We need a palm-sized camera drone for pilots who film indoors and close to people: four guarded rotors, flown through goggles, what the trade calls a cinewhoop. We'd build about 300 a year to order and sell them direct and through a few specialist dealers. It's a premium product, so footage and easy repair come before cost, but no tooling that 300 a year can't carry. Make it the 75 mm class, measured diagonally between motors. Ready to fly it should stay under 110 g and inside 120 x 120 mm, and under 80 mm high with its antenna, so it fits our case.

Customers already own 7.4 V, 450 mAh packs, 63 x 16 x 12 mm with XT30 plugs; old ones swell to 13 mm. I want 0.06 hours a pack at 45 W average, and full thrust of at least 2.5 times the weight. It must carry the digital video set we resell: a 30 x 30 x 6 mm board with holes on a 25.5 mm square, and a camera 13.4 x 12.4 mm with a 9 mm barrel. The camera must set anywhere from level to 25 degrees up, and rotor buzz mustn't show in the picture. Filter glass is 17.8 x 14.4 x 0.7 mm. Pack and filter have to change without tools. Add satellite position, and a finder buzzer that still sounds when the pack has flown out.

It flies in dry weather only. It will hit walls nose first at 3 m/s and should fly on, and nothing should reach the blades from the side. We have a small milling and turning shop, a laser cutter, desktop printers and a soldering bench. Outside we use circuit board assemblers, moulders, printing bureaus, anodisers, spring makers and hobby wholesalers.

## Design

**1. What the brief asks in numbers**

At the 110 g limit the craft weighs 1.08 N, so each rotor hovers at 0.27 N and must reach 0.67 N for 2.5 times the weight. A 3 m/s wall hit carries 0.5 x 0.11 x 3² = 0.5 J. Stopped in 5 mm, that is a mean of 100 N on whatever touches first. The pack holds 7.4 x 0.45 = 3.3 Wh, and 45 W for 0.06 h takes 2.7 Wh, or 81% of it.

**2. Rotor size from the 75 mm diagonal**

The motors stand at ±26.5 mm in x and y, so neighbours are 53 mm apart. Two 51 mm propellers would leave 2 mm for two tip gaps and two guard walls, which doesn't fit. A 31 mm propeller has 60% of the area of a 40 mm one and needs about 29% more hover power. I take 40 mm, three blades.

A bought 1102 motor of 14,000 rpm/V gives 0.68 mN m per ampere. At 5.5 A, less 0.9 A idle current, that is 3.1 mN m. At 65,000 rpm this is 21 W on the shaft. An ideal 40 mm disc would lift 1.1 N with it; at 60% efficiency it lifts about 0.8 N. Hover needs about 1 mN m, against 1.8 mN m rated.

**3. Rotors under the plate, electronics above and between**

Along the diagonals the guard rings leave only 37.5 - 24.9 = 12.6 mm from the centre, so a 30 mm board cannot sit at blade height, even turned. With the propellers above the plate, video board and camera would have to climb over them. I hang the motors upside down as pushers. The blades then run at 17 to 20 mm above the ground, and the space above the plate is free for canopy and camera.

The battery lies underneath, which leaves the top clear for the satellite receiver's view of the sky. The 16 mm wide pack reaches 1.5 mm under the edge of the discs on each side; the wider bay is only 20 mm long and stays between them.

Flight board and video board both use a 25.5 mm hole square. I turn the flight board by 45 degrees. Its screws then fall on the axes and the canopy's on the diagonals, so they never meet. Its edges also stay 15.2 mm from the centre, clear of the discs that begin at 17.5 mm.

**4. A plate with narrow arms in two directions**

The arms run at 45 degrees, and the braces between front and rear motors run straight. A 0/90 carbon weave is stiff along one set and soft along the other. Aluminium 7075-T6, 1.5 mm thick, is equally stiff in both and carries motor heat away. It weighs about 1.8 times as much as carbon, which the mass limit allows.

An arm is 4 mm wide with a lever of 17 mm. At 0.8 N its root sees 13.6 N mm / 1.5 mm³ = 9 MPa, against about 160 MPa of fatigue strength, so thrust alone is no issue. Stress from resonance and from a wall hit is still to be worked out.

**5. A guard that is also the chassis**

Four rings, floor, battery bay and posts are one piece of PA12. Each ring is a short venturi with a 21.4 mm throat radius, about 1.4 mm outside the blade tips. It reaches from 14.5 to 20.6 mm in height and so covers the blades from the side.

The posts bear on the plate. Four 1.6 mm screws pass through plate and brass spacers into the guard's bosses, with about 4 mm of thread. The spacers take the clamping load, and the flight board floats on grommets round them.

The bay is 13.5 mm high for a swollen pack. Two foam pads, squeezed from 3 to 2 mm, hold the pack by friction against a front stop. A strap would hold harder but slow the change.

**6. Keeping rotor buzz out of the picture**

I could isolate the camera alone, but 3 g on rubber is hard to tune. Instead canopy, camera, video board, receiver and finder float together on four silicone dampers in the plate. I estimate the mount at 220 Hz upright and 120 Hz sideways, against 583 Hz for a rotor in hover at about 35,000 rpm.

Each M1.6 screw tightens on a flanged brass spacer that runs through its damper up to the video board, so tightening doesn't crush the rubber. A PA12 carrier stands on the dampers and keeps the board in the canopy while the top is off.

**7. Canopy and camera tilt**

A soft canopy would absorb knocks but let the camera wobble on its cheeks. I make it in PA12 with 2 mm cheeks and leave the softness to the dampers. Side notches and deck vents cool the 4 W video board; dry weather permits the openings.

Two M2 screws on each side hold the camera. The lower one is the pivot, and the upper one clamps in a curved slot of 6.3 mm radius. Slot and screw play together allow 0 to 30 degrees.

**8. Bought parts and wiring**

- Motors, propellers, video set, receiver, antenna, XT30 plugs, screws, inserts and rubber parts are bought. The finder has its own 40 mAh cell.
- Full throttle draws 4 x 5.5 A plus video, about 23 A, or 27 A from a fresh pack. The XT30 takes 15 A steady and 30 A peak, and a 75C pack gives 34 A.
- Motor leads are soldered to the board. The battery leads are tied to a saddle on the rear post, so a pull doesn't reach the solder. A 100 uF capacitor sits across them.
- The six-way video harness is 58 mm long, so the top can be held above the plate while it is plugged in.

**9. Making 300 a year**

- Guard, canopy, carrier, camera housing, back and lens frame: sintered PA12. It needs no supports under rings and deck, is nearly as strong across its layers as along them, and needs no tooling.
- Main plate: drilled and routed from sheet, tumbled so its edges don't cut leads, then anodised. The smallest inside corner of its window is 0.9 mm in radius, so a cutter up to 1.8 mm fits there.
- Spacers: turned from brass rod.
- Flight board: eight layers of FR4, made and placed by the assembler.

**10. Assembly and service**

1. Fit dampers, canopy spacers and motors to the plate.
2. Solder the leads and capacitor to the flight board, add grommets and spacers, set it on the guard, whose bay already has its foam pads, and tie the battery leads.
3. Lay on the plate, solder the motor leads through its window and drive its four screws.
4. Melt the inserts into canopy and camera housing, and push the antenna into its sleeve in the canopy. Close the camera in its housing and plug it into the video board. Put both into the canopy from below, screw the camera to the cheeks, press on the antenna's plug, then screw on the carrier.
5. Plug in the harness, lower the top and tighten four screws from below.
6. Clip on the filter, tie down receiver and finder and join their plugs.
7. Press on the propellers, slide in the pack and plug it in.

A propeller pulls off from below. The top lifts after four screws, once the plugs of receiver and finder are parted and the battery leads are unlooped from the antenna's foot; then the harness is unplugged.

**11. Check against the brief**

- 75 mm class: met, 75.0 mm.
- 120 x 120 x 80 mm: met, 103 x 107 x 68 mm with lens and antenna.
- Under 110 g: 90 g is the budget; my parts estimate with leads is nearer 98 g. To be weighed.
- Thrust of 2.5 times the weight: about 3 by estimate, to be tested. The canopy overhangs the discs by up to about 10 mm, which costs some inflow.
- 0.06 h at 45 W: met on paper with 81% of the pack, to be tested on old packs.
- Pack, video set and filter glass: they fit, with 0.5 mm over a 13 mm pack, 0.6 mm across the board and 0.4 mm across camera and glass. Pack and filter change without tools.
- Level to 25 degrees: met, 0 to 30. At 30 degrees the camera's rear edge clears the guard by only about 0.5 mm, so a knock can make them touch. The dampers' travel there must be calculated before release, and the pivot raised if it is larger.
- Blades covered from the side: met, at 17 to 20 mm inside rings from 14.5 to 20.6 mm. They are open above and below.
- Finder without the pack: met, its charged cell holds 0.15 Wh, about half an hour at 0.3 W.
- Satellite position: the receiver is fitted on top; its reception beside the video transmitter is to be tested.
- Easy repair: met for the guard, which changes with eight screws, new pads and a new tie; a motor needs three joints soldered.
- Rotor buzz: to be tested. An arm alone, with 3.5 g at its end, rings near 600 Hz, right at the hover's 583 Hz. It must be recalculated with its brace, and the arms widened or the plate thickened if it stays there; the first craft then needs a vibration log.
- Wall hit at 3 m/s: not met on paper, and to be tested. The lens frame stands 3 to 4 mm ahead of the guard, depending on the tilt, and hits first. I estimate that the canopy yields at about 200 N head-on, but at only 75 to 110 N upward at the camera. A springy stop peaks at about twice its mean, 2 x 100 = 200 N, which leaves no margin. Before release the guard needs a springy bow at the front, within the 120 - 107 = 13 mm left in length, that stops the craft before the lens frame reaches the wall, also in nose-down flight, and a craft must have flown on after the hit. The bow adds weight and may show in the picture. The model doesn't have this bow yet.
- Cost: not costed.

Still open: full throttle is for seconds only, or the motors overheat, so the flight board's software must limit it. The video board has no airflow on the ground and depends on its low-power mode and hot cut-out; its heat in hover is to be measured. There is no main fuse, and unplugging is the only hard stop; the buyer has yet to be asked whether that will do. Each canopy spacer bears on a narrow ring round the video board's 2 mm hole, so its screw needs a light torque, which isn't set yet and must be calculated.

design.py (build123d, millimetres) builds the pieces and their assembly, and ends with product, the parts list, where each made piece names the folder of its shop programs. Its other words: bodies: what moves as one, the first standing still; joins: how the copies of a body hold; joints: a tree, each at 0 in the pose drawn; stops: copies that meet at the end of a range; cables: drawn only; order: each copy with the way it comes from, and how far; show: about six seconds of the product at work; yearly: how many are made in a year; spec: the ratings, loads, sizes and flows of such a product; drives: what moves each axis; balances: it walks, flies, swims or balances. Part 1 of 2:

FILE: design.py
"""FPV cinewhoop with four pusher rotors, a printed canopy, a satellite receiver and a finder buzzer.

The nose points to -y and the craft's left side to +x. It stands on its battery bay.
"""
from math import cos, radians, sin, sqrt, tan

from build123d import *


UP = (Align.CENTER, Align.CENTER, Align.MIN)
DOWN = (Align.CENTER, Align.CENTER, Align.MAX)
CUT = Mode.SUBTRACT

# Layout
ARM = 26.5  # each motor axis from the centre, along x and y
PLATE_TOP, PLATE_T = 31, 1.5
PLATE_UNDER = PLATE_TOP - PLATE_T
STACK = 25.5  # standard 25.5 mm board pattern
CORNER = STACK / sqrt(2)  # the flight board is turned 45 degrees, so its holes lie on the axes
# name, side in x, side in y, sense of turning from above, angle of the first blade
ROTORS = [("rear right", -1, 1, -1, 95), ("front right", -1, -1, 1, 236), ("rear left", 1, 1, 1, 46), ("front left", 1, -1, -1, 2)]

# Main plate
MOTOR_PCD, MOTOR_HOLE = 6.6, 1.5  # standard 3 x M1.4 motor pattern
WIDE_HOLE = 3.6  # for each motor shaft and each damper
LOBE_R, PAD_WAIST = 2, 3.45  # the pad is a rounded triangle with hollow flanks
ARM_W, BRACE_W, BRACE_X = 4, 1.9, 28.6
BULGE, BULGE_W, WAIST, PLATE_BLEND, BRACE_BLEND, STACK_HOLE = 23.4, 3.8, 15.9, 2.8, 1.9, 1.7
# An eighth of the window, (x, y, radius): a tab for a frame screw, a notch for leads, a seat for a damper
WINDOW_EDGE = [(16, 2, 1.9), (20.1, 2, 0.9), (20.1, 3.6, 1.2), (14.7, 9, 1.5), (11.4, 9, 2)]

# Guard: each ring is a short venturi; (radius, height) at its foot, throat and lip
RING_IN = [(22.9, 14.5), (21.4, 17.1), (23.5, 20.6)]
RING_OUT = [(24.5, 15.2), (22.9, 17.2), (24.9, 19.8)]
RING_R, RING_FOOT, RING_TOP = RING_OUT[2][0], RING_IN[0][1], RING_IN[2][1]
ARCH_X, ARCH_W, ARCH_H, ARCH_SPAN, ARCH_BLEND = 44.2, 1.6, 2.2, 14, 0.8
POST_X, POST_T, POST_W, POST_FOOT = 21, 1.8, 9, 18.2
FLOOR_Z, FLOOR_T, FLOOR_R, FLOOR_HOLE = RING_FOOT, 1.1, 15.5, 13  # the floor between the rings
BOSS_D, PILOT_D, PILOT_DEPTH, SPINE_W, SPINE_END = 4, 1.3, 6, 5, 27.5
BATTERY, BATTERY_Y = (16, 63, 12), -3.5
BAY_L, BAY_W, BAY_WALL, BAY_FLOOR, BAY_MOUTH = 20, 18, 2.1, 1, 1.2  # 13.5 high inside, for a swollen pack of 13
KEEL_W, STOP_W, STOP_T = 6, 10, 1.6  # a skid under the pack, and the stop at its front end
BATTERY_PAD = (3, 16, 9)  # foam in each side wall, drawn free; the battery squeezes it by a third
PAD_SUNK, PAD_BEVEL = 1, 3
LEAD_D, LEAD_X, LEAD_Z = 1.8, 3.2, 27.4  # the battery leads, where they pass the rear post
SADDLE_T, SADDLE_END, SADDLE_TIE_Y = 1.4, 28.6, 25.5

# Flight board
BOARD, BOARD_T, BOARD_Z, BOARD_R, BOARD_HOLE = 30.4, 1, 24.8, 2.4, 3.2
BOARD_TOP = BOARD_Z + BOARD_T
GROMMET_D, GROMMET_FOOT = 4.2, 1.5
SPACER_D, SPACER_BORE = 2.5, 1.7  # a sleeve in each grommet takes the screw's load
BOSS_TOP = BOARD_Z - GROMMET_FOOT
CELLS = [(90, -1), (180, 1), (0, 1), (270, -1)]  # each motor controller's edge of the board and its hand, in the order of ROTORS
MOTOR_PAD, MOTOR_PAD_OUT, LANES = 2, 12.6, (-2.7, 0.3, 3.3)  # solder pads of the three phases: side, way out from the middle, places along the edge
VIDEO_SOCKET, VIDEO_SOCKET_AT = (8, 2.9, 4.3), (6, 6)  # JST SH, 6 ways at 1 mm
POWER_PADS, POWER_HOLE = [(12.4, 7.6), (7.6, 12.4)], 1.7  # plus, minus
GPS_PADS = [(-7.4 + 1.4 * k, 7.6) for k in range(4)]  # 5 V, ground, transmit, receive
FINDER_PADS = [(4.2 + 1.4 * k, -7.6) for k in range(3)]  # 5 V, ground, signal
AERIAL_PAD, LEAD_HOLE = (-5.9, -14.1), 0.5
CAPACITOR, CAPACITOR_AT = (6.3, 6), (0, 12, 22.2)  # the supply capacitor's can, and the middle of its bung under the board
LEG_D, LEG_PITCH, LEG_BEND = 0.45, 2.5, 0.6  # its legs, and the height over the bung at which they are bent aside

# Motor, size 1102, bought complete and balanced. Heights are measured from the mounting face; the motor hangs below it.
FLANGE_T, TUBE_L, TUBE_D, COLLAR_D, STATOR_TOP = 1.5, 6.2, 5, 5.7, -3.7
SHAFT_D, BEARING_D, BEARING_W, SHOULDER_D = 1.5, 4, 1.2, 3.2  # bearing 681X
STATOR_D, STATOR_L, YOKE_D, TEETH, TOOTH_W, SHOE_T, SLOT_W = 11, 2, 6.2, 9, 1.1, 0.45, 0.8
COIL_FROM, COIL_TO, COIL_BUILD = 3.15, 4.9, (0.5, 0.85)  # build beside a tooth, and over it; the single turns are left out
BELL_D, BELL_BORE, BELL_TOP, BELL_L = 14.2, 12.8, -3.5, 3.1
POLES, MAGNET_T, MAGNET_L, MAGNET_ARC = 12, 0.65, 2.3, 26  # an air gap of 0.25
CAP_FACE = BELL_TOP - BELL_L
SPIGOT_L, RECESS_D, RECESS_FLOOR = 0.65, 11.6, -7
RIM_T, RIM_CHAMFER, DISH_Z, HUB_D, HUB_END = 0.45, 0.45, -8, 4.2, -8.8
VENTS, VENT_D, VENT_R = 6, 2.5, 4
SHAFT_TOP, SHAFT_END, RETAINER_D, RETAINER_L = 1.4, -13, 2.6, 0.7

# Propeller, 40 mm, three blades, bought. Rows: radius, leading and trailing edge across, their heights, thickness
BLADE = [(1.2, -1.4, 1.3, -9.8, -11.7, 1.2), (3, -3.4, 1.3, -9.6, -12.1, 1), (6, -5.3, 1, -9.5, -12.3, 0.7), (9, -5.9, 0.9, -9.6, -12.3, 0.6),
         (12, -5.6, 1.1, -9.8, -12.1, 0.5), (15, -4.6, 1.6, -10.1, -11.8, 0.45), (17.5, -3.1, 2.2, -10.4, -11.5, 0.4), (19.8, -0.8, 2.8, -10.7, -11.3, 0.3)]
BLADES, PROP_BORE, CAMBER = 3, 1.49, 0.05
AEROFOIL = [(0.08, 0.3, 0.7), (0.3, 0.85, 1), (0.65, 0.9, 0.7)]  # share of the chord, and there of the camber and of the thickness

# Canopy
WALL, DECK, SKIRT, EDGE_R = 1.2, 43, 33.4, 0.5
HALF_W, NOSE_Y, TAIL_Y = 17, -21.5, 25
CHEEK_IN, CHEEK_OUT, CHEEK_ROOT, HEAD_SEAT, HEAD_SUNK = 9.4, 11.4, -31, 3.9, 0.4
CHEEK = [(CHEEK_ROOT, 27.6), (-37.2, 24.4), (-45, 31.4), (-40.4, DECK)]  # side outline (y, z)
SIDE_NOTCH = [(-12.4, SKIRT, 0), (-12.4, 38.3, 1.2), (8, 38.3, 1.2), (8.8, 34.6, 1), (11, SKIRT, 0)]  # (y, z, radius)
NAVE, SHOULDER_T = 10.3, 2.6  # only the deck's middle is as thin as WALL; the vents go through its thick shoulders
DECK_VENTS = [[(9.4, -11.6), (15.3, -9.2), (15.3, -2.6), (9.4, -9.6)], [(15.3, 3.8), (15.3, 9.2), (11.5, 9.2), (11.5, 6.4)]]
LEAD_WINDOW_W, LEAD_WINDOW_TOP = 7, 41.2
GPS_TOWER, GPS_Y, GPS_TOP, TOWER_WALL, LEDGE, TOWER_BLEND = 16.2, -12.5, 49, 1.1, 0.8, 0.7
FINDER_TOWER, FINDER_Y, FINDER_TOP, FINDER_SEAT = (21.4, 13), 15.1, 50, 45.2
TIE_W, TIE_T, TIE_HEAD, TIE_SLOT_W, TIE_SLOT_H = 2.5, 1, (4.6, 4.4, 4), 3, 1.3  # standard 2.5 mm cable tie
SMALL_TIE_W, SMALL_TIE_T, SMALL_TIE_HEAD = 1.8, 0.75, (3.6, 3.6, 2.8)
INSERT_D, INSERT_L, INSERT_PROUD, TIP_ROOM = 2.6, 3, 0.1, (1.9, 4.5)  # M1.6 heat-set insert
MAST_AT, MAST_LEAN, MAST_D = (0, 32.4, 42.4), 12, 3.2
MAST_SOCKET_D, MAST_SOCKET_BORE, MAST_SOCKET_L, MAST_RIBS = 7.2, 4.8, 6, 4.2
MAST_SLEEVE = (3, 5)
PRINT_PLAY = 0.5  # across a pocket that takes a bought part

# Video board
VIDEO, VIDEO_T, VIDEO_Z, VIDEO_UNDER, VIDEO_OVER, VIDEO_CAN = 30, 1, 36.4, 2, 2.8, 19.5
VIDEO_TOP, VIDEO_POCKET = VIDEO_Z + VIDEO_T, VIDEO + 0.6
CAMERA_PLUG, CAMERA_PLUG_AT = (9, 4, 2), (4.5, -12.4)  # press-on plug of the camera's lead, on top
ANTENNA_PLUG, ANTENNA_PLUG_AT = (2.6, 1.9), (7, 12.4)  # standard U.FL, underneath

# Soft mount of the canopy: the plate has silicone above it, below it and in its holes, and the screws tighten on spacers
DAMPER_D, DAMPER_T, DAMPER_SQUEEZE, DAMPER_HOLLOW = 5.2, 1.6, 0.2, 2.9  # DAMPER_T is a flange as fitted
SPACER_FLANGE_D, SPACER_FLANGE_T = 5, 0.6
SPACER_FOOT = PLATE_UNDER - DAMPER_T - SPACER_FLANGE_T
CARRIER_Z, CARRIER_T, CARRIER_BAR, CARRIER_HOLE = PLATE_TOP + DAMPER_T, 1.6, 4.5, 2.8
WINGS, WINGS_Y = (32.6, 19.6), -2  # they lie in the canopy's notches
CARRIER_END, TAIL_BAR, CARRIER_SCREW_Y = 23.3, 3.5, 19

# Camera. Sizes are measured from the tilt axis, y backwards along the lens, z up
PIVOT, TILT, TILT_SWING, CLAMP_R, CHEEK_HOLE = (0, -38.7, 30.3), 15, 15, 6.3, 2.3
LENS_Z, HOUSING, HOUSING_FRONT, HOUSING_REAR = 3.6, 2 * CHEEK_IN, -9.5, 7
HOUSING_R, SEAM, NOSE_CHAMFER, NOSE_STEP, FACE_CHAMFER = 1.8, 0.25, 2.3, -3.6, 1.1
FLUTE_PITCH, FLUTE_W, FLUTE_L, FLUTE_Y, FLUTE_DEPTH, FLUTE_RIM = 4.4, 2.1, 6.4, -4.5, 1.4, 0.35
SNOUT_D, SNOUT_END, BARREL_D, BARREL_END = 15, -13.2, 9, -11
MODULE, MODULE_FRONT, MODULE_REAR, MODULE_PLAY = (13.4, 12.4), -2.5, 5.6, 0.4  # the camera's body
CAMERA_PAD = (12, 2, 8)  # foam, drawn free; the back squeezes it by 0.6
BACK_T, BACK_NOTCH, BACK_SCREWS = 1.5, (9, 6), (14.8, 15)
SMALL_HOLE, SMALL_PILOT, SMALL_DEPTH = 1.6, 1.1, 4.5  # for thread-forming screws of 1.4
FRAME_R, FRAME_H, FRAME_FRONT, COLLAR_R, COLLAR_REAR = 9.9, 16.8, -15.1, 8.6, -10.6
PANE_R, PANE_H, PANE_T, LIP_H, LIP_W, SIDE_LIP_W = 8.9, 14.4, 0.7, 0.7, 11.6, 6.6
WINDOW, LENS_AXIS = (13.4, 10.4), Axis((0, 0, LENS_Z), (0, 1, 0))
# The filter clips on by four arms in its collar, with about 5 N, and pulls off with about 9 N
COLLAR_BORE, COLLAR_RIB, CLIP_SLIT, CLIP_ARC, BARB_ARC, CATCH_ARC = 15.3, 0.5, 0.6, 46, 14, 16  # arcs to each side of the slit
BARB, BARB_Y, BARB_LAND, BARB_LEAD_IN, CATCH_DEPTH = 0.45, -11.9, 0.2, 30, 0.6  # its holding face slopes by 45 degrees

# Battery plug, XT30: 10.2 x 5.2, poles 5 apart
XT30, XT30_PITCH, XT30_L, XT30_AT, XT30_SLOPE = (10.2, 5.2), 5, 9.5, (10.2, 37.2, 33.8), 45


def polar(r, angle):
    return r * cos(radians(angle)), r * sin(radians(angle))


def fourfold(eighth):
    """The whole outline from its (x, y, radius) corners between 0 and 45 degrees."""
    quarter = eighth + [(y, x, r) for x, y, r in reversed(eighth)]
    return [(x * c - y * s, x * s + y * c, r) for c, s in ((1, 0), (0, 1), (-1, 0), (0, -1)) for x, y, r in quarter]


def both_sides(half):
    return half + [(-x, *rest) for x, *rest in reversed(half)]


def rounded(corners):
    """A face from (x, y, radius) corners."""
    with BuildSketch() as shape:
        Polygon(*[corner[:2] for corner in corners], align=None)
        for radius in {r for _, _, r in corners if r}:
            fillet([shape.vertices().sort_by_distance((x, y, 0))[0] for x, y, r in corners if r == radius], radius)
    return shape.sketch


def motor_pad():
    """Three lobes round the motor's screws, one along +x."""
    with BuildSketch() as pad:
        with BuildLine():
            for angle in (0, 120, 240):
                lobe = lambda turn, at=angle: Vector(polar(MOTOR_PCD / 2, at)) + Vector(polar(LOBE_R, at + turn))
                ThreePointArc(lobe(-68), lobe(0), lobe(68))
                ThreePointArc(lobe(68), polar(PAD_WAIST, angle + 60), lobe(-68, angle + 120))
        make_face()
    return pad.sketch


def plate_outline():
    edge, outer, inner = ARM_W / sqrt(2), BRACE_X + BRACE_W / 2, BRACE_X - BRACE_W / 2  # an arm's edges run along x - y = +-edge
    half = [(BULGE_W, -BULGE, PLATE_BLEND), (WAIST - edge, -WAIST, PLATE_BLEND), (ARM - edge, -ARM, 0), (outer, -ARM, 0)]
    body = rounded(both_sides(half + [(x, -y, r) for x, y, r in reversed(half)]))
    half = [(inner, edge - inner, BRACE_BLEND), (WAIST, edge - WAIST, PLATE_BLEND), (BULGE, -BULGE_W, PLATE_BLEND)]
    bay = rounded([(x, -y, r) for x, y, r in half] + half[::-1])
    window, pad = rounded(fourfold(WINDOW_EDGE)), motor_pad()
    with BuildSketch() as outline:
        add(body)
        with PolarLocations(sqrt(2) * ARM, 4, 45):
            add(pad)
        with PolarLocations(0, 2):
            add(bay, mode=CUT)
        add(window, mode=CUT)
    return outline.sketch


def plate_holes():
    """(x, y, diameter) of every hole in the plate."""
    holes = []
    for angle in (45, 135, 225, 315):
        x, y = polar(sqrt(2) * ARM, angle)
        holes += [(x, y, WIDE_HOLE), (*polar(CORNER, angle), WIDE_HOLE), (*polar(CORNER, angle - 45), STACK_HOLE)]
        holes += [(x + u, y + v, MOTOR_HOLE) for u, v in (polar(MOTOR_PCD / 2, angle + k) for k in (0, 120, 240))]
    return holes


def make_main_plate():
    outline = plate_outline()
    with BuildPart() as plate:
        extrude(outline, amount=PLATE_T)
        necks = [(x * (ARM - ARM_W), y * (ARM - 1), 0) for x in (1, -1) for y in (1, -1)]
        fillet([plate.edges().filter_by(Axis.Z).sort_by_distance(neck)[0] for neck in necks], BRACE_BLEND)
        for x, y, d in plate_holes():
            with Locations((x, y)):
                Hole(d / 2)
    return plate.part


def make_guard():
    with BuildPart() as ring:
        with BuildSketch(Plane.XZ):
            with BuildLine():
                ThreePointArc(*RING_IN)
                Polyline(RING_IN[2], (RING_R, RING_TOP), RING_OUT[2])
                ThreePointArc(*RING_OUT)
                Polyline(RING_OUT[0], (RING_OUT[0][0], RING_FOOT), RING_IN[0])
            make_face()
        revolve(axis=Axis.Z)
    with BuildPart() as guard:
        with GridLocations(2 * ARM, 2 * ARM, 2, 2):
            add(ring.part)
        # An arch ties each pair of rings on the outside, and blends into their lips
        rise = ARM + sqrt((RING_R - 0.3) ** 2 - (ARM - ARCH_SPAN) ** 2) - ARCH_X
        arch_r = (ARCH_SPAN ** 2 + rise ** 2) / (2 * rise)
        with BuildSketch(Plane.XY.offset(RING_TOP)) as arches:
            with PolarLocations(ARCH_X + arch_r, 4):
                Circle(arch_r + ARCH_W)
                Circle(arch_r, mode=CUT)
            with BuildSketch(mode=Mode.INTERSECT):
                Rectangle(4 * ARM, 2 * ARCH_SPAN)
                Rectangle(2 * ARCH_SPAN, 4 * ARM)
            with GridLocations(2 * ARM, 2 * ARM, 2, 2):
                Circle(RING_IN[2][0] + 0.1, mode=CUT)
        extrude(amount=-ARCH_H)
        with BuildSketch(Plane.XY.offset(RING_TOP)):
            add(arches.sketch_local)
            with GridLocations(2 * ARM, 2 * ARM, 2, 2):
                Circle(RING_R)
            fillet(vertices().filter_by(lambda v: min(abs(v.X), abs(v.Y)) < ARCH_SPAN - 3 and Vector(v).length > ARCH_X - ARCH_W), ARCH_BLEND)
            with GridLocations(2 * ARM, 2 * ARM, 2, 2):
                Circle(RING_R - 0.3, mode=CUT)
        extrude(amount=RING_OUT[2][1] - RING_TOP)
        # The floor and its four spines join the rings on the inside
        with BuildSketch(Plane.XY.offset(FLOOR_Z)):
            Circle(FLOOR_R)
            Rectangle(2 * SPINE_END, SPINE_W)
            Rectangle(SPINE_W, 2 * SPINE_END)
            Circle(FLOOR_HOLE / 2, mode=CUT)
            with GridLocations(2 * ARM, 2 * ARM, 2, 2):
                Circle(RING_IN[2][0], mode=CUT)
        extrude(amount=FLOOR_T - 0.1)
        # Posts bear on the plate; the bosses inside them carry the flight board
        with BuildSketch(Plane.XY.offset(FLOOR_Z)):
            with PolarLocations(POST_X + POST_T / 2, 4):
                Rectangle(POST_T, POST_W)
            with GridLocations(2 * ARM, 2 * ARM, 2, 2):
                Circle(RING_IN[2][0] - 0.2, mode=CUT)
        extrude(amount=POST_FOOT - FLOOR_Z)
        with BuildSketch(Plane.XY.offset(POST_FOOT)):
            with PolarLocations(POST_X + POST_T / 2, 4):
                RectangleRounded(POST_T, POST_W, 0.5)
        extrude(amount=PLATE_UNDER - POST_FOOT)
        with Locations((0, 0, FLOOR_Z)), PolarLocations(CORNER, 4):
            Cylinder(BOSS_D / 2, BOSS_TOP - FLOOR_Z, align=UP)
            Box(POST_X - CORNER + 0.2, POST_T, BOSS_TOP - FLOOR_Z - 0.5, align=(Align.MIN, Align.CENTER, Align.MIN))
        with Locations((0, 0, BOSS_TOP)), PolarLocations(CORNER, 4):
            CounterSinkHole(PILOT_D / 2, PILOT_D / 2 + 0.3, PILOT_DEPTH, 90)
        # The battery leads pass over the rear post's shoulders and are tied to a saddle, whose lip keeps the tie on
        seat = LEAD_Z - LEAD_D / 2
        with BuildSketch(Plane.XZ.offset(-POST_X - POST_T / 2)):
            with Locations((0, seat - SADDLE_T)):
                RectangleRounded(2 * LEAD_X + LEAD_D, SADDLE_T + LEAD_D - 0.3, 0.6, align=(Align.CENTER, Align.MIN))
        extrude(amount=POST_X + POST_T / 2 - SADDLE_END)
        with Locations((0, SADDLE_END, seat - SADDLE_T)):
            Box(2 * LEAD_X - LEAD_D, 1, 2, align=(Align.CENTER, Align.MAX, Align.CENTER))
        with BuildSketch(Plane.XZ.offset(-POST_X + 0.2)):
            with Locations((0, seat)), GridLocations(2 * LEAD_X + LEAD_D, 1, 2, 1):
                RectangleRounded(2 * LEAD_D, 3 * LEAD_D, 0.8, align=(Align.CENTER, Align.MIN))
        extrude(amount=POST_X - 0.2 - SADDLE_END, mode=CUT)
        # The battery bay: a sleeve with bevelled mouths and a seat for each pad
        height = FLOOR_Z - BAY_FLOOR
        with BuildSketch(Plane.XZ):
            RectangleRounded(BAY_W + 2 * BAY_WALL, FLOOR_Z + FLOOR_T, 1.5, align=(Align.CENTER, Align.MIN))
        extrude(amount=BAY_L / 2, both=True)
        with BuildSketch(Plane.XY.offset(BAY_FLOOR)):
            mouth = [(BAY_W / 2 + BAY_MOUTH, BAY_L / 2), (BAY_W / 2, BAY_L / 2 - BAY_MOUTH)]
            Polygon(*both_sides([(x, -y) for x, y in mouth] + mouth[::-1]), align=None)
        extrude(amount=height, mode=CUT)
        with Locations((0, 0, BAY_FLOOR + BATTERY[2] / 2)):
            Box(BAY_W + 2 * PAD_SUNK, BATTERY_PAD[1] + PRINT_PLAY, BATTERY_PAD[2] + PRINT_PLAY, mode=CUT)
        # A keel takes the landings and leads the pack in; the front spine runs on to the stop
        nose, tail = BATTERY_Y - BATTERY[1] / 2, BATTERY_Y + BATTERY[1] / 2
        with BuildSketch(Plane.YZ):
            Polygon((nose, 0), (tail, 0), (tail, BAY_FLOOR - 0.4), (tail - 1, BAY_FLOOR), (nose, BAY_FLOOR), align=None)
        extrude(amount=KEEL_W / 2, both=True)
        with BuildSketch(Plane.XZ.offset(-nose)):
            Polygon(*both_sides([(KEEL_W / 2, 0), (STOP_W / 2, FLOOR_Z), (STOP_W / 2, FLOOR_Z + FLOOR_T)]), align=None)
        extrude(amount=STOP_T)
        with Locations((0, nose, FLOOR_Z)):
            Box(SPINE_W, -nose - SPINE_END, FLOOR_T - 0.1, align=(Align.CENTER, Align.MIN, Align.MIN))
        # A way through the empty bay to the flight board's USB socket, with no sharp edge toward the pack
        with Locations(Plane.XY.offset(BAY_FLOOR), Plane((0, 0, FLOOR_Z), z_dir=(0, 0, -1))):
            CounterSinkHole(FLOOR_HOLE / 2, FLOOR_HOLE / 2 + 0.4, FLOOR_T + 0.1, 90)
    return guard.part


def make_video_carrier():
    with BuildPart() as carrier:
        with BuildSketch():
            with Locations((0, -VIDEO / 2)):
                RectangleRounded(VIDEO, VIDEO / 2 + CARRIER_END, CARRIER_BAR / 2, align=(Align.CENTER, Align.MIN))
            with Locations((0, WINGS_Y)):
                RectangleRounded(*WINGS, 1)
            with Locations((0, CARRIER_BAR - VIDEO / 2)):  # the harness hangs through it
                RectangleRounded(VIDEO - 2 * CARRIER_BAR, VIDEO / 2 + CARRIER_END - CARRIER_BAR - TAIL_BAR, 2, align=(Align.CENTER, Align.MIN), mode=CUT)
            with Locations((0, CARRIER_SCREW_Y)), GridLocations(STACK, 1, 2, 1):
                Circle(SMALL_HOLE / 2, mode=CUT)
        extrude(amount=CARRIER_T)
        with GridLocations(STACK, STACK, 2, 2):
            Cylinder(CARRIER_BAR / 2, VIDEO_Z - CARRIER_Z, align=UP)
        with Locations(Rot(X=180)), GridLocations(STACK, STACK, 2, 2):
            CounterSinkHole(CARRIER_HOLE / 2, CARRIER_HOLE / 2 + 0.3, counter_sink_angle=90)
    return carrier.part


def mast_plane():
    return Plane(MAST_AT, x_dir=(1, 0, 0), z_dir=(0, sin(radians(MAST_LEAN)), cos(radians(MAST_LEAN))))


def make_canopy():
    front, low = CHEEK[2][0], CHEEK[1][1]
    with BuildPart() as canopy:
        with BuildSketch(Plane.XY.offset(DECK)):
            Polygon(*both_sides([(CHEEK_IN, NOSE_Y), (CHEEK_IN, front), (CHEEK_OUT, front), (CHEEK_OUT, CHEEK_ROOT), (HALF_W, NOSE_Y), (HALF_W, TAIL_Y)]), align=None)
            fillet(vertices().filter_by(lambda v: abs(v.X) > CHEEK_IN + 1 and v.Y > front + 1), 2)
            fillet(vertices().filter_by(lambda v: abs(v.X) < CHEEK_IN + 0.1 and v.Y > front + 1), 2.5)
        extrude(amount=low - DECK)
        with BuildSketch(Plane.YZ):
            Polygon((TAIL_Y + 1, DECK), *reversed(CHEEK), (NOSE_Y, SKIRT), (TAIL_Y + 1, SKIRT), align=None)
            fillet(vertices().filter_by(lambda v: v.X < 0 and v.Y < DECK - 1), 2.5)
            fillet(vertices().filter_by(lambda v: v.X < CHEEK_ROOT and v.Y > DECK - 1), 0.8)
        extrude(amount=HALF_W, both=True, mode=Mode.INTERSECT)
        fillet(canopy.edges().group_by(Axis.Z)[-1].filter_by(lambda e: abs(e.center().X) > CHEEK_OUT - 0.1), EDGE_R)  # it runs on round the whole outline
        # Towers, blended into the deck: a pocket with a ledge in each, and a way for its tie
        for (width, length), y, top, seat in (((GPS_TOWER, GPS_TOWER), GPS_Y, GPS_TOP, GPS_TOP - 1), (FINDER_TOWER, FINDER_Y, FINDER_TOP, FINDER_SEAT)):
            with BuildSketch(Plane((0, y, DECK))):
                RectangleRounded(width, length, 0.6)
            extrude(amount=top - DECK)
            fillet(canopy.edges(Select.LAST).group_by(Axis.Z)[0], TOWER_BLEND)
            with Locations((0, y, seat)):
                Box(width - 2 * TOWER_WALL, length - 2 * TOWER_WALL, top - seat, align=UP, mode=CUT)
            with Locations((0, y, DECK)):
                Box(width - 2 * (TOWER_WALL + LEDGE), length - 2 * (TOWER_WALL + LEDGE), top - DECK, align=UP, mode=CUT)
                Box(TIE_SLOT_W, length + 2 * TOWER_BLEND, TIE_SLOT_H, align=UP, mode=CUT)
        # Hollowed from below in steps: the nave for the leads, the shoulders, the pocket that pilots the video board, and room for the carrier's tail
        with Locations((0, (NOSE_Y + TAIL_Y) / 2, DECK - WALL)):
            Box(2 * NAVE, TAIL_Y - NOSE_Y - 2 * WALL, DECK - low, align=DOWN, mode=CUT)
        with Locations((0, 0, DECK - SHOULDER_T)):
            Box(VIDEO_POCKET, 2 * NAVE, DECK - low, align=DOWN, mode=CUT)
        with Locations((0, 0, VIDEO_TOP + INSERT_PROUD)):
            Box(VIDEO_POCKET, VIDEO_POCKET, DECK - low, align=DOWN, mode=CUT)
        with Locations((0, TAIL_Y - WALL, CARRIER_Z + CARRIER_T)):
            Box(VIDEO_POCKET, TAIL_Y, DECK - low, align=(Align.CENTER, Align.MAX, Align.MAX), mode=CUT)
        with Locations((0, TAIL_Y - WALL, DECK - WALL)):
            Box(VIDEO_POCKET, TAIL_Y - WALL - CARRIER_SCREW_Y - CARRIER_BAR / 2, DECK - low, align=(Align.CENTER, Align.MAX, Align.MAX), mode=CUT)
        mouth = canopy.edges().filter_by(Axis.X).filter_by(lambda e: abs(abs(e.center().Y) - VIDEO_POCKET / 2) < 0.01 and e.center().Z < VIDEO_Z)
        chamfer(mouth, 0.5)
        # Cooling notches, deck vents and the camera lead's window, which is open downward
        notch = rounded(SIDE_NOTCH[::-1])
        with BuildSketch(*(Plane.YZ.offset(side * HALF_W) for side in (1, -1))):
            add(notch)
        extrude(amount=HALF_W - VIDEO_POCKET / 2, both=True, mode=CUT)
        with BuildSketch(Plane.XY.offset(DECK)):
            for vent in DECK_VENTS:
                Polygon(*vent, align=None)
            mirror(about=Plane.YZ)
        extrude(amount=-SHOULDER_T, mode=CUT)
        with Locations((0, NOSE_Y, LEAD_WINDOW_TOP)):
            Box(LEAD_WINDOW_W, 4 * WALL, DECK - SKIRT, align=DOWN, mode=CUT)
        # Seats for the embedded nuts, which stand proud and take the screws' load, and pilot holes for the carrier's screws
        with Locations((0, 0, VIDEO_TOP + INSERT_PROUD)), GridLocations(STACK, STACK, 2, 2):
            Cylinder(INSERT_D / 2, INSERT_L + 0.3, align=UP, mode=CUT)
            Cylinder(TIP_ROOM[0] / 2, TIP_ROOM[1], align=UP, mode=CUT)
        with Locations((0, CARRIER_SCREW_Y, CARRIER_Z + CARRIER_T)), GridLocations(STACK, 1, 2, 1):
            Cylinder(SMALL_PILOT / 2, SMALL_DEPTH, align=UP, mode=CUT)
        # The antenna's socket stands on two ribs, with the coaxial lead between them; they run on under the deck to take a knock
        top, foot, end = DECK - WALL, DECK - MAST_SOCKET_L, MAST_AT[1] - 0.6
        with BuildSketch(Plane.YZ.offset(MAST_RIBS / 2), Plane.YZ.offset(-MAST_RIBS / 2)):
            Polygon((TAIL_Y - MAST_SOCKET_L, top), (TAIL_Y - WALL, foot), (end, foot), (end, top), align=None)
        extrude(amount=WALL / 2, both=True)
        with Locations(mast_plane()):
            Cylinder(MAST_SOCKET_D / 2, MAST_SOCKET_L, align=DOWN)
            Hole(MAST_SOCKET_BORE / 2, MAST_SOCKET_L + 1)
        with Locations((0, TAIL_Y, DECK - 2 * WALL)):
            Box(MAST_RIBS - WALL, 2 * WALL + 0.2, DECK - SKIRT, align=DOWN, mode=CUT)
        # Pivot hole and clamp slot: the camera looks up by 0 to 30 degrees
        with BuildSketch(Plane.YZ):
            with Locations(PIVOT[1:]):
                Circle(CHEEK_HOLE / 2)
            with BuildLine(mode=Mode.PRIVATE):
                path = CenterArc(PIVOT[1:], CLAMP_R, 90 - TILT - TILT_SWING + 1, 2 * TILT_SWING - 2)
            SlotArc(path, CHEEK_HOLE)
        extrude(amount=HALF_W, both=True, mode=CUT)
        # The screws' heads lie in shallow seats
        with BuildSketch(*(Plane.YZ.offset(side * CHEEK_OUT) for side in (1, -1))):
            with Locations(PIVOT[1:]):
                Circle(HEAD_SEAT / 2)
            SlotArc(path, HEAD_SEAT)
        extrude(amount=HEAD_SUNK, both=True, mode=CUT)
    return canopy.part


def across(y):
    """The plane square to the lens at y, with its origin on the lens's axis; its normal points forward."""
    return Plane((0, y, LENS_Z), x_dir=(1, 0, 0), z_dir=(0, -1, 0))


def octagon(side, corner):
    with BuildSketch() as shape:
        Rectangle(side, side)
        chamfer(shape.vertices(), corner)
    return shape.sketch


def lens_plane(angle):
    """The plane through the lens's axis, turned by this angle about it: x is the radius and y the camera's y."""
    return Plane((0, 0, LENS_Z), x_dir=(cos(radians(angle)), 0, -sin(radians(angle))), z_dir=(sin(radians(angle)), 0, cos(radians(angle))))


def make_camera_housing():
    rear, nose, face = octagon(HOUSING, 0.5), octagon(HOUSING, NOSE_CHAMFER), octagon(HOUSING - 2 * FACE_CHAMFER, NOSE_CHAMFER)
    with BuildPart() as housing:
        with BuildSketch(across(HOUSING_REAR)):
            RectangleRounded(HOUSING, HOUSING, HOUSING_R)
        extrude(amount=HOUSING_REAR - HOUSING_FRONT)
        chamfer(housing.edges().group_by(Axis.Y)[-1], SEAM)
        loft([across(HOUSING_REAR) * rear, across(NOSE_STEP + 1) * rear, across(NOSE_STEP) * nose,
              across(HOUSING_FRONT + FACE_CHAMFER) * nose, across(HOUSING_FRONT) * face], ruled=True, mode=Mode.INTERSECT)
        with Locations(across(HOUSING_FRONT)):
            Cylinder(SNOUT_D / 2, HOUSING_FRONT - SNOUT_END, align=UP)
        chamfer(housing.edges().group_by(Axis.Y)[0], 0.3)
        for z, way in ((LENS_Z + HOUSING / 2, -1), (LENS_Z - HOUSING / 2, 1)):
            with BuildSketch(Plane((0, FLUTE_Y, z))):
                with GridLocations(FLUTE_PITCH, 1, 3, 1):
                    RectangleRounded(FLUTE_W, FLUTE_L, 0.8)
            extrude(amount=way * FLUTE_DEPTH, mode=CUT)
            chamfer(housing.edges(Select.LAST).group_by(Axis.Z)[min(way, 0)], FLUTE_RIM)
        # A pocket on each side of the snout catches the filter's barbs and keeps it level
        r, flank = SNOUT_D / 2, BARB_Y - BARB
        for side in (0, 180):
            with BuildSketch(lens_plane(side - CATCH_ARC)):
                Polygon((r + 0.2, flank - 0.2), (r + 0.2, COLLAR_REAR), (r - CATCH_DEPTH, COLLAR_REAR), (r - CATCH_DEPTH, flank + CATCH_DEPTH), align=None)
            revolve(axis=LENS_AXIS, revolution_arc=2 * CATCH_ARC, mode=CUT)
        # Pocket, barrel bore and the stepped hood before the lens
        with Locations(across(HOUSING_REAR)):
            Box(MODULE[0] + MODULE_PLAY, MODULE[1] + MODULE_PLAY, HOUSING_REAR - MODULE_FRONT, align=UP, mode=CUT)
            Cylinder((BARREL_D + MODULE_PLAY) / 2, HOUSING_REAR - SNOUT_END, align=UP, mode=CUT)
            with GridLocations(*BACK_SCREWS, 2, 2):
                Cylinder(SMALL_PILOT / 2, SMALL_DEPTH, align=UP, mode=CUT)
        for step in range(4):
            with Locations(across(SNOUT_END)):
                Cylinder(SNOUT_D / 2 - 1.1 - 0.45 * step, 0.55 * (step + 1), align=DOWN, mode=CUT)
        # Seats for the four M2 inserts
        with BuildSketch(Plane.YZ):
            with Locations((0, 0), (0, CLAMP_R)):
                Circle(1.5)
        extrude(amount=HOUSING, both=True, mode=CUT)
    return housing.part


def make_camera_back():
    with BuildPart() as back:
        with BuildSketch(across(HOUSING_REAR)):
            RectangleRounded(HOUSING, HOUSING, HOUSING_R)
            with Locations((0, HOUSING / 2)):
                RectangleRounded(BACK_NOTCH[0], 2 * BACK_NOTCH[1], 1.5, mode=CUT)
            fillet(vertices().group_by(Axis.Y)[-1].sort_by_distance((0, 0, 0))[:2], 0.8)
        extrude(amount=-BACK_T)
        chamfer(back.edges().filter_by(Plane.XZ), SEAM)
        with Locations(across(HOUSING_REAR)), GridLocations(*BACK_SCREWS, 2, 2):
            Hole(SMALL_HOLE / 2)
    return back.part


def make_lens_frame():
    seat, bore, tip = FRAME_FRONT + PANE_T, COLLAR_BORE / 2, SNOUT_D / 2 - BARB
    with BuildPart() as frame:
        with BuildSketch(across(SNOUT_END)):
            Circle(FRAME_R)
            Rectangle(2 * FRAME_R, FRAME_H, mode=Mode.INTERSECT)
            fillet(vertices(), 1.5)
        extrude(amount=SNOUT_END - FRAME_FRONT + LIP_H)
        fillet(frame.edges().group_by(Axis.Y)[0], 0.4)
        # Four lips stand proud of the pane; the corners between them are flush with it
        with BuildSketch(across(FRAME_FRONT)):
            Circle(FRAME_R + 1)
            Rectangle(LIP_W, 3 * FRAME_R, mode=CUT)
            Rectangle(3 * FRAME_R, SIDE_LIP_W, mode=CUT)
        extrude(amount=LIP_H, mode=CUT)
        with BuildSketch(across(seat)):
            Circle(PANE_R + MODULE_PLAY / 2)
            Rectangle(2 * FRAME_R, PANE_H + MODULE_PLAY, mode=Mode.INTERSECT)
        extrude(amount=PANE_T + LIP_H, mode=CUT)
        with BuildSketch(across(SNOUT_END)):
            RectangleRounded(*WINDOW, 1.2)
        extrude(amount=SNOUT_END - seat, mode=CUT)
        # The collar. On each side a slot behind the frame and a slit free two arms, each with a barb at its tip
        with BuildSketch(across(SNOUT_END)):
            Circle(COLLAR_R)
            Rectangle(2 * FRAME_R, FRAME_H, mode=Mode.INTERSECT)
            Circle(bore, mode=CUT)
            with Locations(*(polar(SNOUT_D / 2 + COLLAR_RIB, angle) for angle in (60, 120, 240, 300))):  # ribs centre it on the snout
                Circle(COLLAR_RIB)
        extrude(amount=SNOUT_END - COLLAR_REAR)
        rise, crest = bore - tip, BARB_Y + BARB_LAND
        for side in (0, 180):
            with BuildSketch(lens_plane(side - BARB_ARC)):
                Polygon((bore, BARB_Y - rise), (bore, crest + rise / tan(radians(BARB_LEAD_IN))), (tip, crest), (tip, BARB_Y), align=None)
            revolve(axis=LENS_AXIS, revolution_arc=2 * BARB_ARC)
            with BuildSketch(lens_plane(side - CLIP_ARC)):
                with Locations((tip, SNOUT_END)):
                    Rectangle(FRAME_R - tip, CLIP_SLIT, align=(Align.MIN, Align.MIN))
            revolve(axis=LENS_AXIS, revolution_arc=2 * CLIP_ARC, mode=CUT)
        with Locations(across(SNOUT_END)):
            Box(2 * FRAME_R, CLIP_SLIT, COLLAR_REAR - SNOUT_END, align=DOWN, mode=CUT)
    return frame.part


def make_flight_board():
    with BuildPart() as board:
        with BuildSketch():
            RectangleRounded(BOARD, BOARD, BOARD_R)
            with GridLocations(STACK, STACK, 2, 2):
                Circle(BOARD_HOLE / 2, mode=CUT)
            with Locations(*POWER_PADS):
                Circle(POWER_HOLE / 2, mode=CUT)
        extrude(amount=BOARD_T)
    return board.part


def make_board_spacer():
    with BuildPart() as spacer:
        Cylinder(SPACER_D / 2, PLATE_UNDER - BOSS_TOP, align=UP)
        Hole(SPACER_BORE / 2)
    return spacer.part


def make_canopy_spacer():
    with BuildPart() as spacer:
        Cylinder(SPACER_FLANGE_D / 2, SPACER_FLANGE_T, align=UP)
        Cylinder(SPACER_D / 2, VIDEO_Z - SPACER_FOOT, align=UP)
        chamfer(spacer.edges().group_by(Axis.Z)[-1], 0.1)
        Hole(SPACER_BORE / 2)
    return spacer.part


# Bought parts


def make_motor_base():
    pad = motor_pad()
    with BuildPart() as base:
        extrude(pad, amount=-FLANGE_T)
        Cylinder(COLLAR_D / 2, -STATOR_TOP, align=DOWN)
        Cylinder(TUBE_D / 2, TUBE_L, align=DOWN)
        Hole(SHOULDER_D / 2)
        with Locations((0, 0, -BEARING_W / 2), (0, 0, BEARING_W / 2 - TUBE_L)):
            Cylinder(BEARING_D / 2, BEARING_W, mode=CUT)
        with PolarLocations(MOTOR_PCD / 2, 3):
            Hole(1.4 / 2)  # M1.4
    return base.part


def make_stator_core():
    # Ten sheets of 0.2 under one coat of epoxy are drawn as one
    with BuildPart() as core:
        with BuildSketch(Plane.XY.offset(STATOR_TOP)):
            Circle(STATOR_D / 2)
            Circle(STATOR_D / 2 - SHOE_T, mode=CUT)
            with PolarLocations(STATOR_D / 2, TEETH, 180 / TEETH):
                Rectangle(4 * SHOE_T, SLOT_W, mode=CUT)
            with PolarLocations((STATOR_D - SHOE_T) / 4, TEETH):
                Rectangle((STATOR_D - SHOE_T) / 2, TOOTH_W)
            Circle(YOKE_D / 2)
            Circle(TUBE_D / 2, mode=CUT)
        extrude(amount=-STATOR_L)
    return core.part


def make_bell_cap():
    rim, nose = CAP_FACE - RIM_T, SHAFT_D / 2 + 0.4
    with BuildPart() as cap:
        with BuildSketch(Plane.XZ):
            Polygon((SHAFT_D / 2, HUB_END), (HUB_D / 2, HUB_END), (HUB_D / 2, DISH_Z - 0.4), (HUB_D / 2 + 0.4, DISH_Z), (BELL_D / 2 - RIM_CHAMFER, rim - RIM_CHAMFER),
                    (BELL_D / 2, rim), (BELL_D / 2, CAP_FACE), (BELL_BORE / 2, CAP_FACE), (BELL_BORE / 2, CAP_FACE + SPIGOT_L), (RECESS_D / 2, CAP_FACE + SPIGOT_L),
                    (RECESS_D / 2, RECESS_FLOOR), (nose, RECESS_FLOOR), (nose, -TUBE_L), (SHAFT_D / 2, -TUBE_L), align=None)
        revolve(axis=Axis.Z)
        with PolarLocations(VENT_R, VENTS):
            Hole(VENT_D / 2, -HUB_END)
    return cap.part


def make_flux_ring():
    with BuildPart() as ring:
        Cylinder(BELL_D / 2, BELL_L, align=DOWN)
        Hole(BELL_BORE / 2)
        chamfer(ring.edges().filter_by(GeomType.CIRCLE), 0.1)
    return ring.part


def make_motor_shaft():
    with BuildPart() as shaft:
        with Locations((0, 0, SHAFT_TOP)):
            Cylinder(SHAFT_D / 2, SHAFT_TOP - SHAFT_END, align=DOWN)
        chamfer(shaft.edges().filter_by(GeomType.CIRCLE), 0.2)
    return shaft.part


def blade_section(x, lead, trail, high, low, thickness):
    """A thin cambered aerofoil with sharp edges."""
    nose, tail = Vector(lead, high), Vector(trail, low)
    chord = tail - nose
    up = Vector(-chord.Y, chord.X).normalized()
    with BuildSketch(Plane.YZ.offset(x)) as section:
        with BuildLine():
            for side in (1, -1):
                Spline(nose, *(nose + chord * along + up * (camber * CAMBER * chord.length + side * share * thickness / 2) for along, camber, share in AEROFOIL), tail)
        make_face()
    return section.sketch


def make_propeller_cw():
    sections = [blade_section(*row) for row in BLADE]
    with BuildPart() as blade:
        loft(sections)
    with BuildPart() as propeller:
        with Locations((0, 0, HUB_END)):
            Cylinder(HUB_D / 2, HUB_END - SHAFT_END, align=DOWN, rotation=(0, 0, 75))
        with PolarLocations(0, BLADES):
            add(blade.part)
        with Locations((0, 0, HUB_END)):
            CounterSinkHole(PROP_BORE / 2, PROP_BORE / 2 + 0.3, counter_sink_angle=90)
    return propeller.part


def make_propeller_ccw():
    clockwise = make_propeller_cw()
    with BuildPart() as propeller:
        mirror(clockwise, about=Plane.XZ)
    return propeller.part


def make_winding():
    """Nine coils of enamelled wire round the teeth, and the wire that leads from one to the next."""
    with BuildPart() as coil:
        with BuildSketch(Plane.YZ.offset(COIL_FROM)):
            RectangleRounded(TOOTH_W + 2 * COIL_BUILD[0], STATOR_L + 2 * COIL_BUILD[1], 0.95)
        extrude(amount=COIL_TO - COIL_FROM)
        fillet(coil.edges().filter_by(Plane.YZ), 0.4)
        Box(STATOR_D, TOOTH_W, STATOR_L, mode=CUT)
    with BuildPart() as winding:
        with Locations((0, 0, STATOR_TOP - STATOR_L / 2)), PolarLocations(0, TEETH):
            add(coil.part)
        with BuildSketch(Plane.XY.offset(STATOR_TOP + 0.1)):
            Circle(COIL_FROM + 0.3)
            Circle(COIL_FROM - 0.1, mode=CUT)
        extrude(amount=0.35)
    return winding.part


def make_magnet():
    with BuildPart() as magnet:
        with BuildSketch(Plane.XZ):
            with Locations((BELL_BORE / 2, CAP_FACE + SPIGOT_L)):
                Rectangle(MAGNET_T, MAGNET_L, align=(Align.MAX, Align.MIN))
        revolve(axis=Axis.Z, revolution_arc=MAGNET_ARC)
    return magnet.part


def make_ring(bore, outside, height, edge=0):
    with BuildPart() as ring:
        Cylinder(outside / 2, height, align=UP)
        if edge:
            chamfer(ring.edges().filter_by(GeomType.CIRCLE), edge)
        Hole(bore / 2)
    return ring.part


def make_block(size, edge=0):
    with BuildPart() as block:
        Box(*size)
        if edge:
            fillet(block.edges(), edge)
    return block.part


def make_battery_pad():
    """It is stuck on by its face at x = 0; both ends are bevelled, so that the pack rides up them."""
    thickness, length, height = BATTERY_PAD
    with BuildPart() as pad:
        with BuildSketch():
            end = [(0, length / 2), (PAD_SUNK, length / 2), (thickness, length / 2 - PAD_BEVEL)]
            Polygon(*[(x, -y) for x, y in end], *end[::-1], align=None)
        extrude(amount=height / 2, both=True)
    return pad.part


def make_screw(d, length, head_d, head_h, socket=None):
    """A round-headed screw with a cross recess, or a hexagon socket of that size."""
    with BuildPart() as screw:
        with BuildSketch(Plane.XZ):
            with BuildLine():
                rim, top = (head_d / 2, 0.3 * head_h), (0.27 * head_d, head_h)
                Polyline(top, (0, head_h), (0, -length), (0.38 * d, -length), (d / 2, 0.12 * d - length), (d / 2, 0), (head_d / 2, 0), rim)
                RadiusArc(rim, top, -0.45 * head_d)
            make_face()
        revolve(axis=Axis.Z)
        with BuildSketch(Plane.XY.offset(head_h)):
            if socket:
                RegularPolygon(socket / 2, 6, major_radius=False)
            else:
                Rectangle(0.6 * head_d, 0.14 * head_d)
                Rectangle(0.14 * head_d, 0.6 * head_d)
        extrude(amount=-0.7 * head_h, mode=CUT)
    return screw.part


def make_insert(d, length):
    with BuildPart() as insert:
        Cylinder((d + 1) / 2, length, align=DOWN)
        Hole(d / 2)
    return insert.part


def make_grommet():
    with BuildPart() as grommet:
        Cylinder(GROMMET_D / 2, PLATE_UNDER - BOSS_TOP, align=UP)
        chamfer(grommet.edges().filter_by(GeomType.CIRCLE), 0.4)
        with BuildSketch(Plane.XY.offset(GROMMET_FOOT)):
            Circle(GROMMET_D)
            Circle(BOARD_HOLE / 2, mode=CUT)
        extrude(amount=BOARD_T, mode=CUT)
        Hole(SPACER_D / 2)
    return grommet.part


def make_damper():
    """Drawn free, about the plate's middle. Its ends grip the spacer; between them it is hollow, to be soft sideways."""
    with BuildPart() as damper:
        Cylinder(DAMPER_D / 2, PLATE_T + 2 * (DAMPER_T + DAMPER_SQUEEZE))
        fillet(damper.edges().filter_by(GeomType.CIRCLE), 0.4)
        with BuildSketch():
            Circle(DAMPER_D)
            Circle(WIDE_HOLE / 2, mode=CUT)
        extrude(amount=PLATE_T / 2, both=True, mode=CUT)
        Hole(SPACER_D / 2 - 0.05)
        Cylinder(DAMPER_HOLLOW / 2, PLATE_T + DAMPER_T, mode=CUT)
    return damper.part


def make_supply_capacitor():
    """Its bung faces +z. The legs are bent to stand in the battery leads' holes, against the wall; plus is toward +x."""
    (d, length), (_, y, z), (u, v) = CAPACITOR, CAPACITOR_AT, POWER_PADS[0]
    hole_x, hole_y = (u - v) / sqrt(2) - (POWER_HOLE - LEG_D) / 2, (u + v) / sqrt(2) - y
    with BuildPart() as capacitor:
        Cylinder(d / 2, length, align=DOWN)
        fillet(capacitor.edges().filter_by(GeomType.CIRCLE), 0.4)
        for side in (1, -1):
            root, tip = (side * LEG_PITCH / 2, 0), (side * hole_x, hole_y)
            with BuildLine() as leg:
                FilletPolyline(root, (*root, LEG_BEND), (*tip, LEG_BEND), (*tip, BOARD_TOP - z), radius=LEG_D)
            with BuildSketch(), Locations(root):
                Circle(LEG_D / 2)
            sweep(path=leg.wire())
    return capacitor.part


def make_video_socket():
    """Its mouth faces +z."""
    width, depth, height = VIDEO_SOCKET
    with BuildPart() as socket:
        Box(width, depth, height, align=UP)
        with Locations((0, 0.15, height)):
            Box(width - 1, depth - 1, 3, align=DOWN, mode=CUT)
    return socket.part


def make_video_plug():
    width, depth, height = VIDEO_SOCKET
    with BuildPart() as plug:
        with Locations((0, 0.15, height)):
            Box(width - 0.98, depth - 1, 3, align=DOWN)
            Box(width, depth - 0.5, 1, align=UP)
    return plug.part


def make_video_board():
    with BuildPart() as board:
        with BuildSketch():
            RectangleRounded(VIDEO, VIDEO, 2)
            with GridLocations(STACK, STACK, 2, 2):
                Circle(1, mode=CUT)
        extrude(amount=VIDEO_T)
        # Shield cans on both sides, which leave room for the plugs
        with BuildSketch():
            Rectangle(VIDEO - 1, VIDEO_CAN)
            Rectangle(VIDEO_CAN, (VIDEO - 1) / 2, align=(Align.CENTER, Align.MAX))
        extrude(amount=-VIDEO_UNDER)
        with BuildSketch(Plane.XY.offset(VIDEO_T)):
            RectangleRounded(VIDEO_CAN, VIDEO_CAN, 1)
        extrude(amount=VIDEO_OVER)
        # The sockets of the camera and the antenna
        with Locations((*CAMERA_PLUG_AT, VIDEO_T)):
            Box(CAMERA_PLUG[0] - 1.4, CAMERA_PLUG[1] - 1.4, CAMERA_PLUG[2] / 2, align=UP)
        with Locations(ANTENNA_PLUG_AT):
            Cylinder(1, ANTENNA_PLUG[1] - 0.7, align=DOWN)
    return board.part


def make_camera_plug():
    with BuildPart() as plug:
        Box(*CAMERA_PLUG, align=UP)
        chamfer(plug.edges().filter_by(Axis.Z).group_by(Axis.Y)[0], 0.8)  # the key
        Box(CAMERA_PLUG[0] - 1.42, CAMERA_PLUG[1] - 1.42, CAMERA_PLUG[2] / 2, align=UP, mode=CUT)
    return plug.part


def make_antenna_plug():
    """Its lead leaves along +y."""
    d, height = ANTENNA_PLUG
    with BuildPart() as plug:
        Cylinder(d / 2, height, align=DOWN)
        with Locations((0, 0, -height)):
            Box(1.2, d, 1.2, align=(Align.CENTER, Align.MIN, Align.MIN))
        Cylinder(0.99, height - 0.7, align=DOWN, mode=CUT)
    return plug.part


def make_camera():
    with BuildPart() as camera:
        with Locations(across(MODULE_REAR)):
            Box(*MODULE, MODULE_REAR - MODULE_FRONT, align=UP)
            Cylinder(BARREL_D / 2, MODULE_REAR - BARREL_END, align=UP)
    return camera.part


def make_lens():
    """A domed front element inside two stepped retaining rings."""
    r = BARREL_D / 2 - 0.3
    with BuildPart() as lens:
        with BuildSketch():
            with BuildLine():
                top, edge = (0, BARREL_END - 1.3), (r - 1.6, BARREL_END - 0.5)
                Polyline(top, (0, BARREL_END), (r, BARREL_END), (r, BARREL_END - 0.9), (r - 0.6, BARREL_END - 0.9), (r - 0.8, BARREL_END - 0.7),
                         (r - 1.4, BARREL_END - 0.7), edge)
                RadiusArc(edge, top, 5)
            make_face()
        revolve(axis=Axis.Y)
    return lens.part


def make_filter_pane():
    with BuildPart() as pane:
        with BuildSketch(across(FRAME_FRONT)):
            Circle(PANE_R)
            Rectangle(2 * FRAME_R, PANE_H, mode=Mode.INTERSECT)
        extrude(amount=-PANE_T)
    return pane.part


def make_video_antenna():
    r, stem = MAST_D / 2, 26
    with BuildPart() as antenna:
        with BuildSketch(Plane.XZ):
            Polygon((0, -MAST_SOCKET_L), (r, -MAST_SOCKET_L), (r, 0), (2.6, 0), (2.6, 5), (r + 0.3, 6.5), (r, 9), (r, stem - 0.8), (r - 0.6, stem), (0, stem), align=None)
        revolve(axis=Axis.Z)
    return antenna.part


GPS_BOARD = GPS_TOWER - 2 * TOWER_WALL - PRINT_PLAY
PATCH, PATCH_T = 11.7, 3.4

def make_receiver_board():
    with BuildPart() as board:
        Box(GPS_BOARD, GPS_BOARD, 1, align=DOWN)
        Box(PATCH, PATCH, 3, align=DOWN)
    return board.part


def make_receiver_patch():
    with BuildPart() as patch:
        with BuildSketch():
            RectangleRounded(PATCH, PATCH, 1)
        extrude(amount=PATCH_T)
        chamfer(patch.edges().group_by(Axis.Z)[-1], 0.2)
    return patch.part


# The finder buzzer: heights from its board's underside
FINDER_Z, FINDER_T = 51, 0.8
SLEEVE = [(-10.6, 3.7), (-6, 4), (-1.4, 3.7), (1.4, 3.7), (5.5, 4.8), (10.4, 3.7)]  # x, height
FINDER_SOCKET, FINDER_SOCKET_AT = (5.2, 5.6, 2.9), (-7, -2.9)


def make_finder_board():
    with BuildPart() as board:
        Box(FINDER_TOWER[0] - 0.8, FINDER_TOWER[1] - 1.6, FINDER_T, align=UP)
        with Locations((6.4, 0, FINDER_T)):
            Box(7.5, 7.5, 2.1, align=UP)  # the sounder
    return board.part


def make_finder_cell():
    with BuildPart() as cell:
        Box(*(side - 2 * TOWER_WALL - PRINT_PLAY for side in FINDER_TOWER), FINDER_Z - FINDER_SEAT, align=DOWN)
        fillet(cell.edges().filter_by(Axis.Z), 1)
    return cell.part


def sleeve_section(x, height, inset):
    with BuildSketch(Plane.YZ.offset(x)) as section:
        with Locations((0, FINDER_TOP - FINDER_Z - inset)):
            Rectangle(FINDER_TOWER[1] - 0.8 - 2 * inset, height + FINDER_Z - FINDER_TOP, align=(Align.CENTER, Align.MIN))
        fillet(vertices().group_by(Axis.Y)[-1], 3 - inset)
    return section.sketch


def make_finder_sleeve():
    outer, inner = ([sleeve_section(x, height, inset) for x, height in SLEEVE] for inset in (0, 0.3))
    with BuildPart() as sleeve:
        loft(outer)
        loft(inner, mode=CUT)
        with Locations((FINDER_SOCKET_AT[0] - 2, FINDER_SOCKET_AT[1] - 2, FINDER_T)):
            Box(FINDER_SOCKET[0] + 4.4, FINDER_SOCKET[1] + 4.4, 6, align=UP, mode=CUT)
    return sleeve.part


def make_finder_plug():
    """The white socket with its three slots, and the plug with a finger rim."""
    length, width, height = FINDER_SOCKET
    with BuildPart() as plug:
        with Locations((*FINDER_SOCKET_AT, FINDER_T)):
            Box(length, width, height, align=UP)
            with Locations((length / 2, 0, 0.6)), GridLocations(1, 1.25, 1, 3):
                Box(0.8, 0.5, height - 1.2, align=UP, mode=CUT)
            with Locations((-length / 2, 0, 0.4)):
                Box(3, width - 1.2, height - 0.8, align=UP)
            with Locations((-length / 2 - 1.2, 0, 0.4)):
                Box(0.6, width - 0.2, height - 0.5, align=UP)
    return plug.part


def make_tie(foot, belly, shoulder, head):
    """A closed cable tie round a tower; foot, belly and shoulder are (y, z) on the inside of its rear half."""
    with BuildPart() as tie:
        with Locations((0, *head)):
            Box(*TIE_HEAD)
        chamfer(tie.edges(), 0.35)
        # The head's mouth, which the strap runs into
        with Locations((0, head[0] - TIE_HEAD[1] / 2, shoulder[1] + TIE_T / 2)):
            Box(TIE_W + 0.6, 1.6, TIE_T + 1, mode=CUT)
        with BuildSketch(Plane.YZ):
            with BuildLine():
                for side in (1, -1):
                    ThreePointArc(*[(side * y, z) for y, z in (foot, belly, shoulder)])
                for y, z in (foot, shoulder):
                    Line((-y, z), (y, z))
            inside = make_face()
            offset(amount=TIE_T)
            add(inside, mode=CUT)
        extrude(amount=TIE_W / 2, both=True)
    return tie.part


def make_power_tie():
    """Closed round the saddle and the two battery leads, with its head underneath."""
    width, height = 2 * LEAD_X + LEAD_D, SADDLE_T + LEAD_D - 0.1
    with BuildPart() as tie:
        with Locations((0, 0, -0.2)):
            Box(*SMALL_TIE_HEAD, align=DOWN)
        chamfer(tie.edges(), 0.3)
        with BuildSketch(Plane.XZ):
            with Locations((0, height / 2)):
                RectangleRounded(width + 2 * SMALL_TIE_T, height + 2 * SMALL_TIE_T, 0.6 + SMALL_TIE_T)
                RectangleRounded(width, height, 0.6, mode=CUT)
        extrude(amount=SMALL_TIE_W / 2, both=True)
    return tie.part


def make_battery():
    with BuildPart() as battery:
        Box(*BATTERY, align=UP)
        fillet(battery.edges(), 1.5)
    return battery.part


def make_power_plug(male):
    """Half of an XT30 pair; they meet at the origin, and the leads leave along z."""
    with BuildPart() as plug:
        with BuildSketch():
            Rectangle(*XT30)
            chamfer(vertices().group_by(Axis.X)[0], 1.3)  # the key
        extrude(amount=XT30_L if male else -XT30_L)
        with GridLocations(XT30_PITCH, 1, 2, 1):
            Cylinder(1.01 if male else 1, 5, align=DOWN, mode=Mode.ADD if male else CUT)
    return plug.part


def make_balance_plug():
    """JST XH, 3 ways at 2.5 mm; its leads leave along -y."""
    with BuildPart() as plug:
        Box(9.8, 7.5, 4.1)
        with Locations((0, 3.75, 0)), GridLocations(2.5, 1, 3, 1):
            Box(1, 8, 1, mode=CUT)
    return plug.part


def make_lead_plug():
    with BuildPart() as plug:
        Box(3.6, 5.5, 5.2)
        fillet(plug.edges(), 1)
    return plug.part


def make_lead_sleeve():
    with BuildPart() as sleeve:
        Box(3.6, 2.6, 5.2)
        fillet(sleeve.edges().filter_by(Axis.Y), 1.4)
    return sleeve.part


def make_lead_tie():
    """Closed round the receiver's four leads, which run along y."""
    with BuildPart() as tie:
        with Locations((0, 0, 1.6)):
            Box(*SMALL_TIE_HEAD, align=UP)
        chamfer(tie.edges(), 0.3)
        Cylinder(1.45 + SMALL_TIE_T, SMALL_TIE_W, rotation=(90, 0, 0))
        Cylinder(1.45, SMALL_TIE_W, rotation=(90, 0, 0), mode=CUT)
    return tie.part


# Places
MOTOR_ANGLES = [(135 if y > 0 else 225) if x < 0 else (45 if y > 0 else 315) for _, x, y, _, _ in ROTORS]
MOTORS = [Pos(x * ARM, y * ARM, PLATE_UNDER) * Rot(Z=angle) for (_, x, y, _, _), angle in zip(ROTORS, MOTOR_ANGLES)]
PROPS = [(Pos(x * ARM, y * ARM, PLATE_UNDER) * Rot(Z=blade), sense) for _, x, y, sense, blade in ROTORS]
ON_BOARD = Pos(0, 0, BOARD_TOP) * Rot(Z=45)
VIDEO_SOCKETS = [ON_BOARD * Pos(*VIDEO_SOCKET_AT) * Rot(Z=-45), Pos(0, VIDEO / 2 - VIDEO_SOCKET[2], VIDEO_TOP + VIDEO_SOCKET[1] / 2) * Rot(X=-90)]
BOARD_SCREWS = [polar(CORNER, angle) for angle in (0, 90, 180, 270)]
CANOPY_SCREWS = [polar(CORNER, angle) for angle in (45, 135, 225, 315)]
CAMERA = Pos(*PIVOT) * Rot(X=-TILT)
CHEEK_PLACES = [(side, CAMERA * Pos(0, 0, z) * Rot(Y=90 * side)) for side in (1, -1) for z in (0, CLAMP_R)]
BACK_PLACES = [CAMERA * Pos(x * BACK_SCREWS[0] / 2, HOUSING_REAR + BACK_T, LENS_Z + z * BACK_SCREWS[1] / 2) * Rot(X=-90) for x in (1, -1) for z in (1, -1)]
BEARING_PLACES = [motor * Pos(Z=z) for motor in MOTORS for z in (-BEARING_W, -TUBE_L)]
GPS, FINDER = Pos(0, GPS_Y, GPS_TOP), Pos(0, FINDER_Y, FINDER_Z)
POWER = Pos(*XT30_AT) * Rot(X=XT30_SLOPE)
LEAD_PLUG, LEAD_TIE = Pos(-19.4, -7, 42.4), Pos(-19.4, -14.4, 41.6)
BALANCE_PLUG = Pos(0, 38, 3.4)
TIE_FOOT = DECK + TIE_SLOT_H
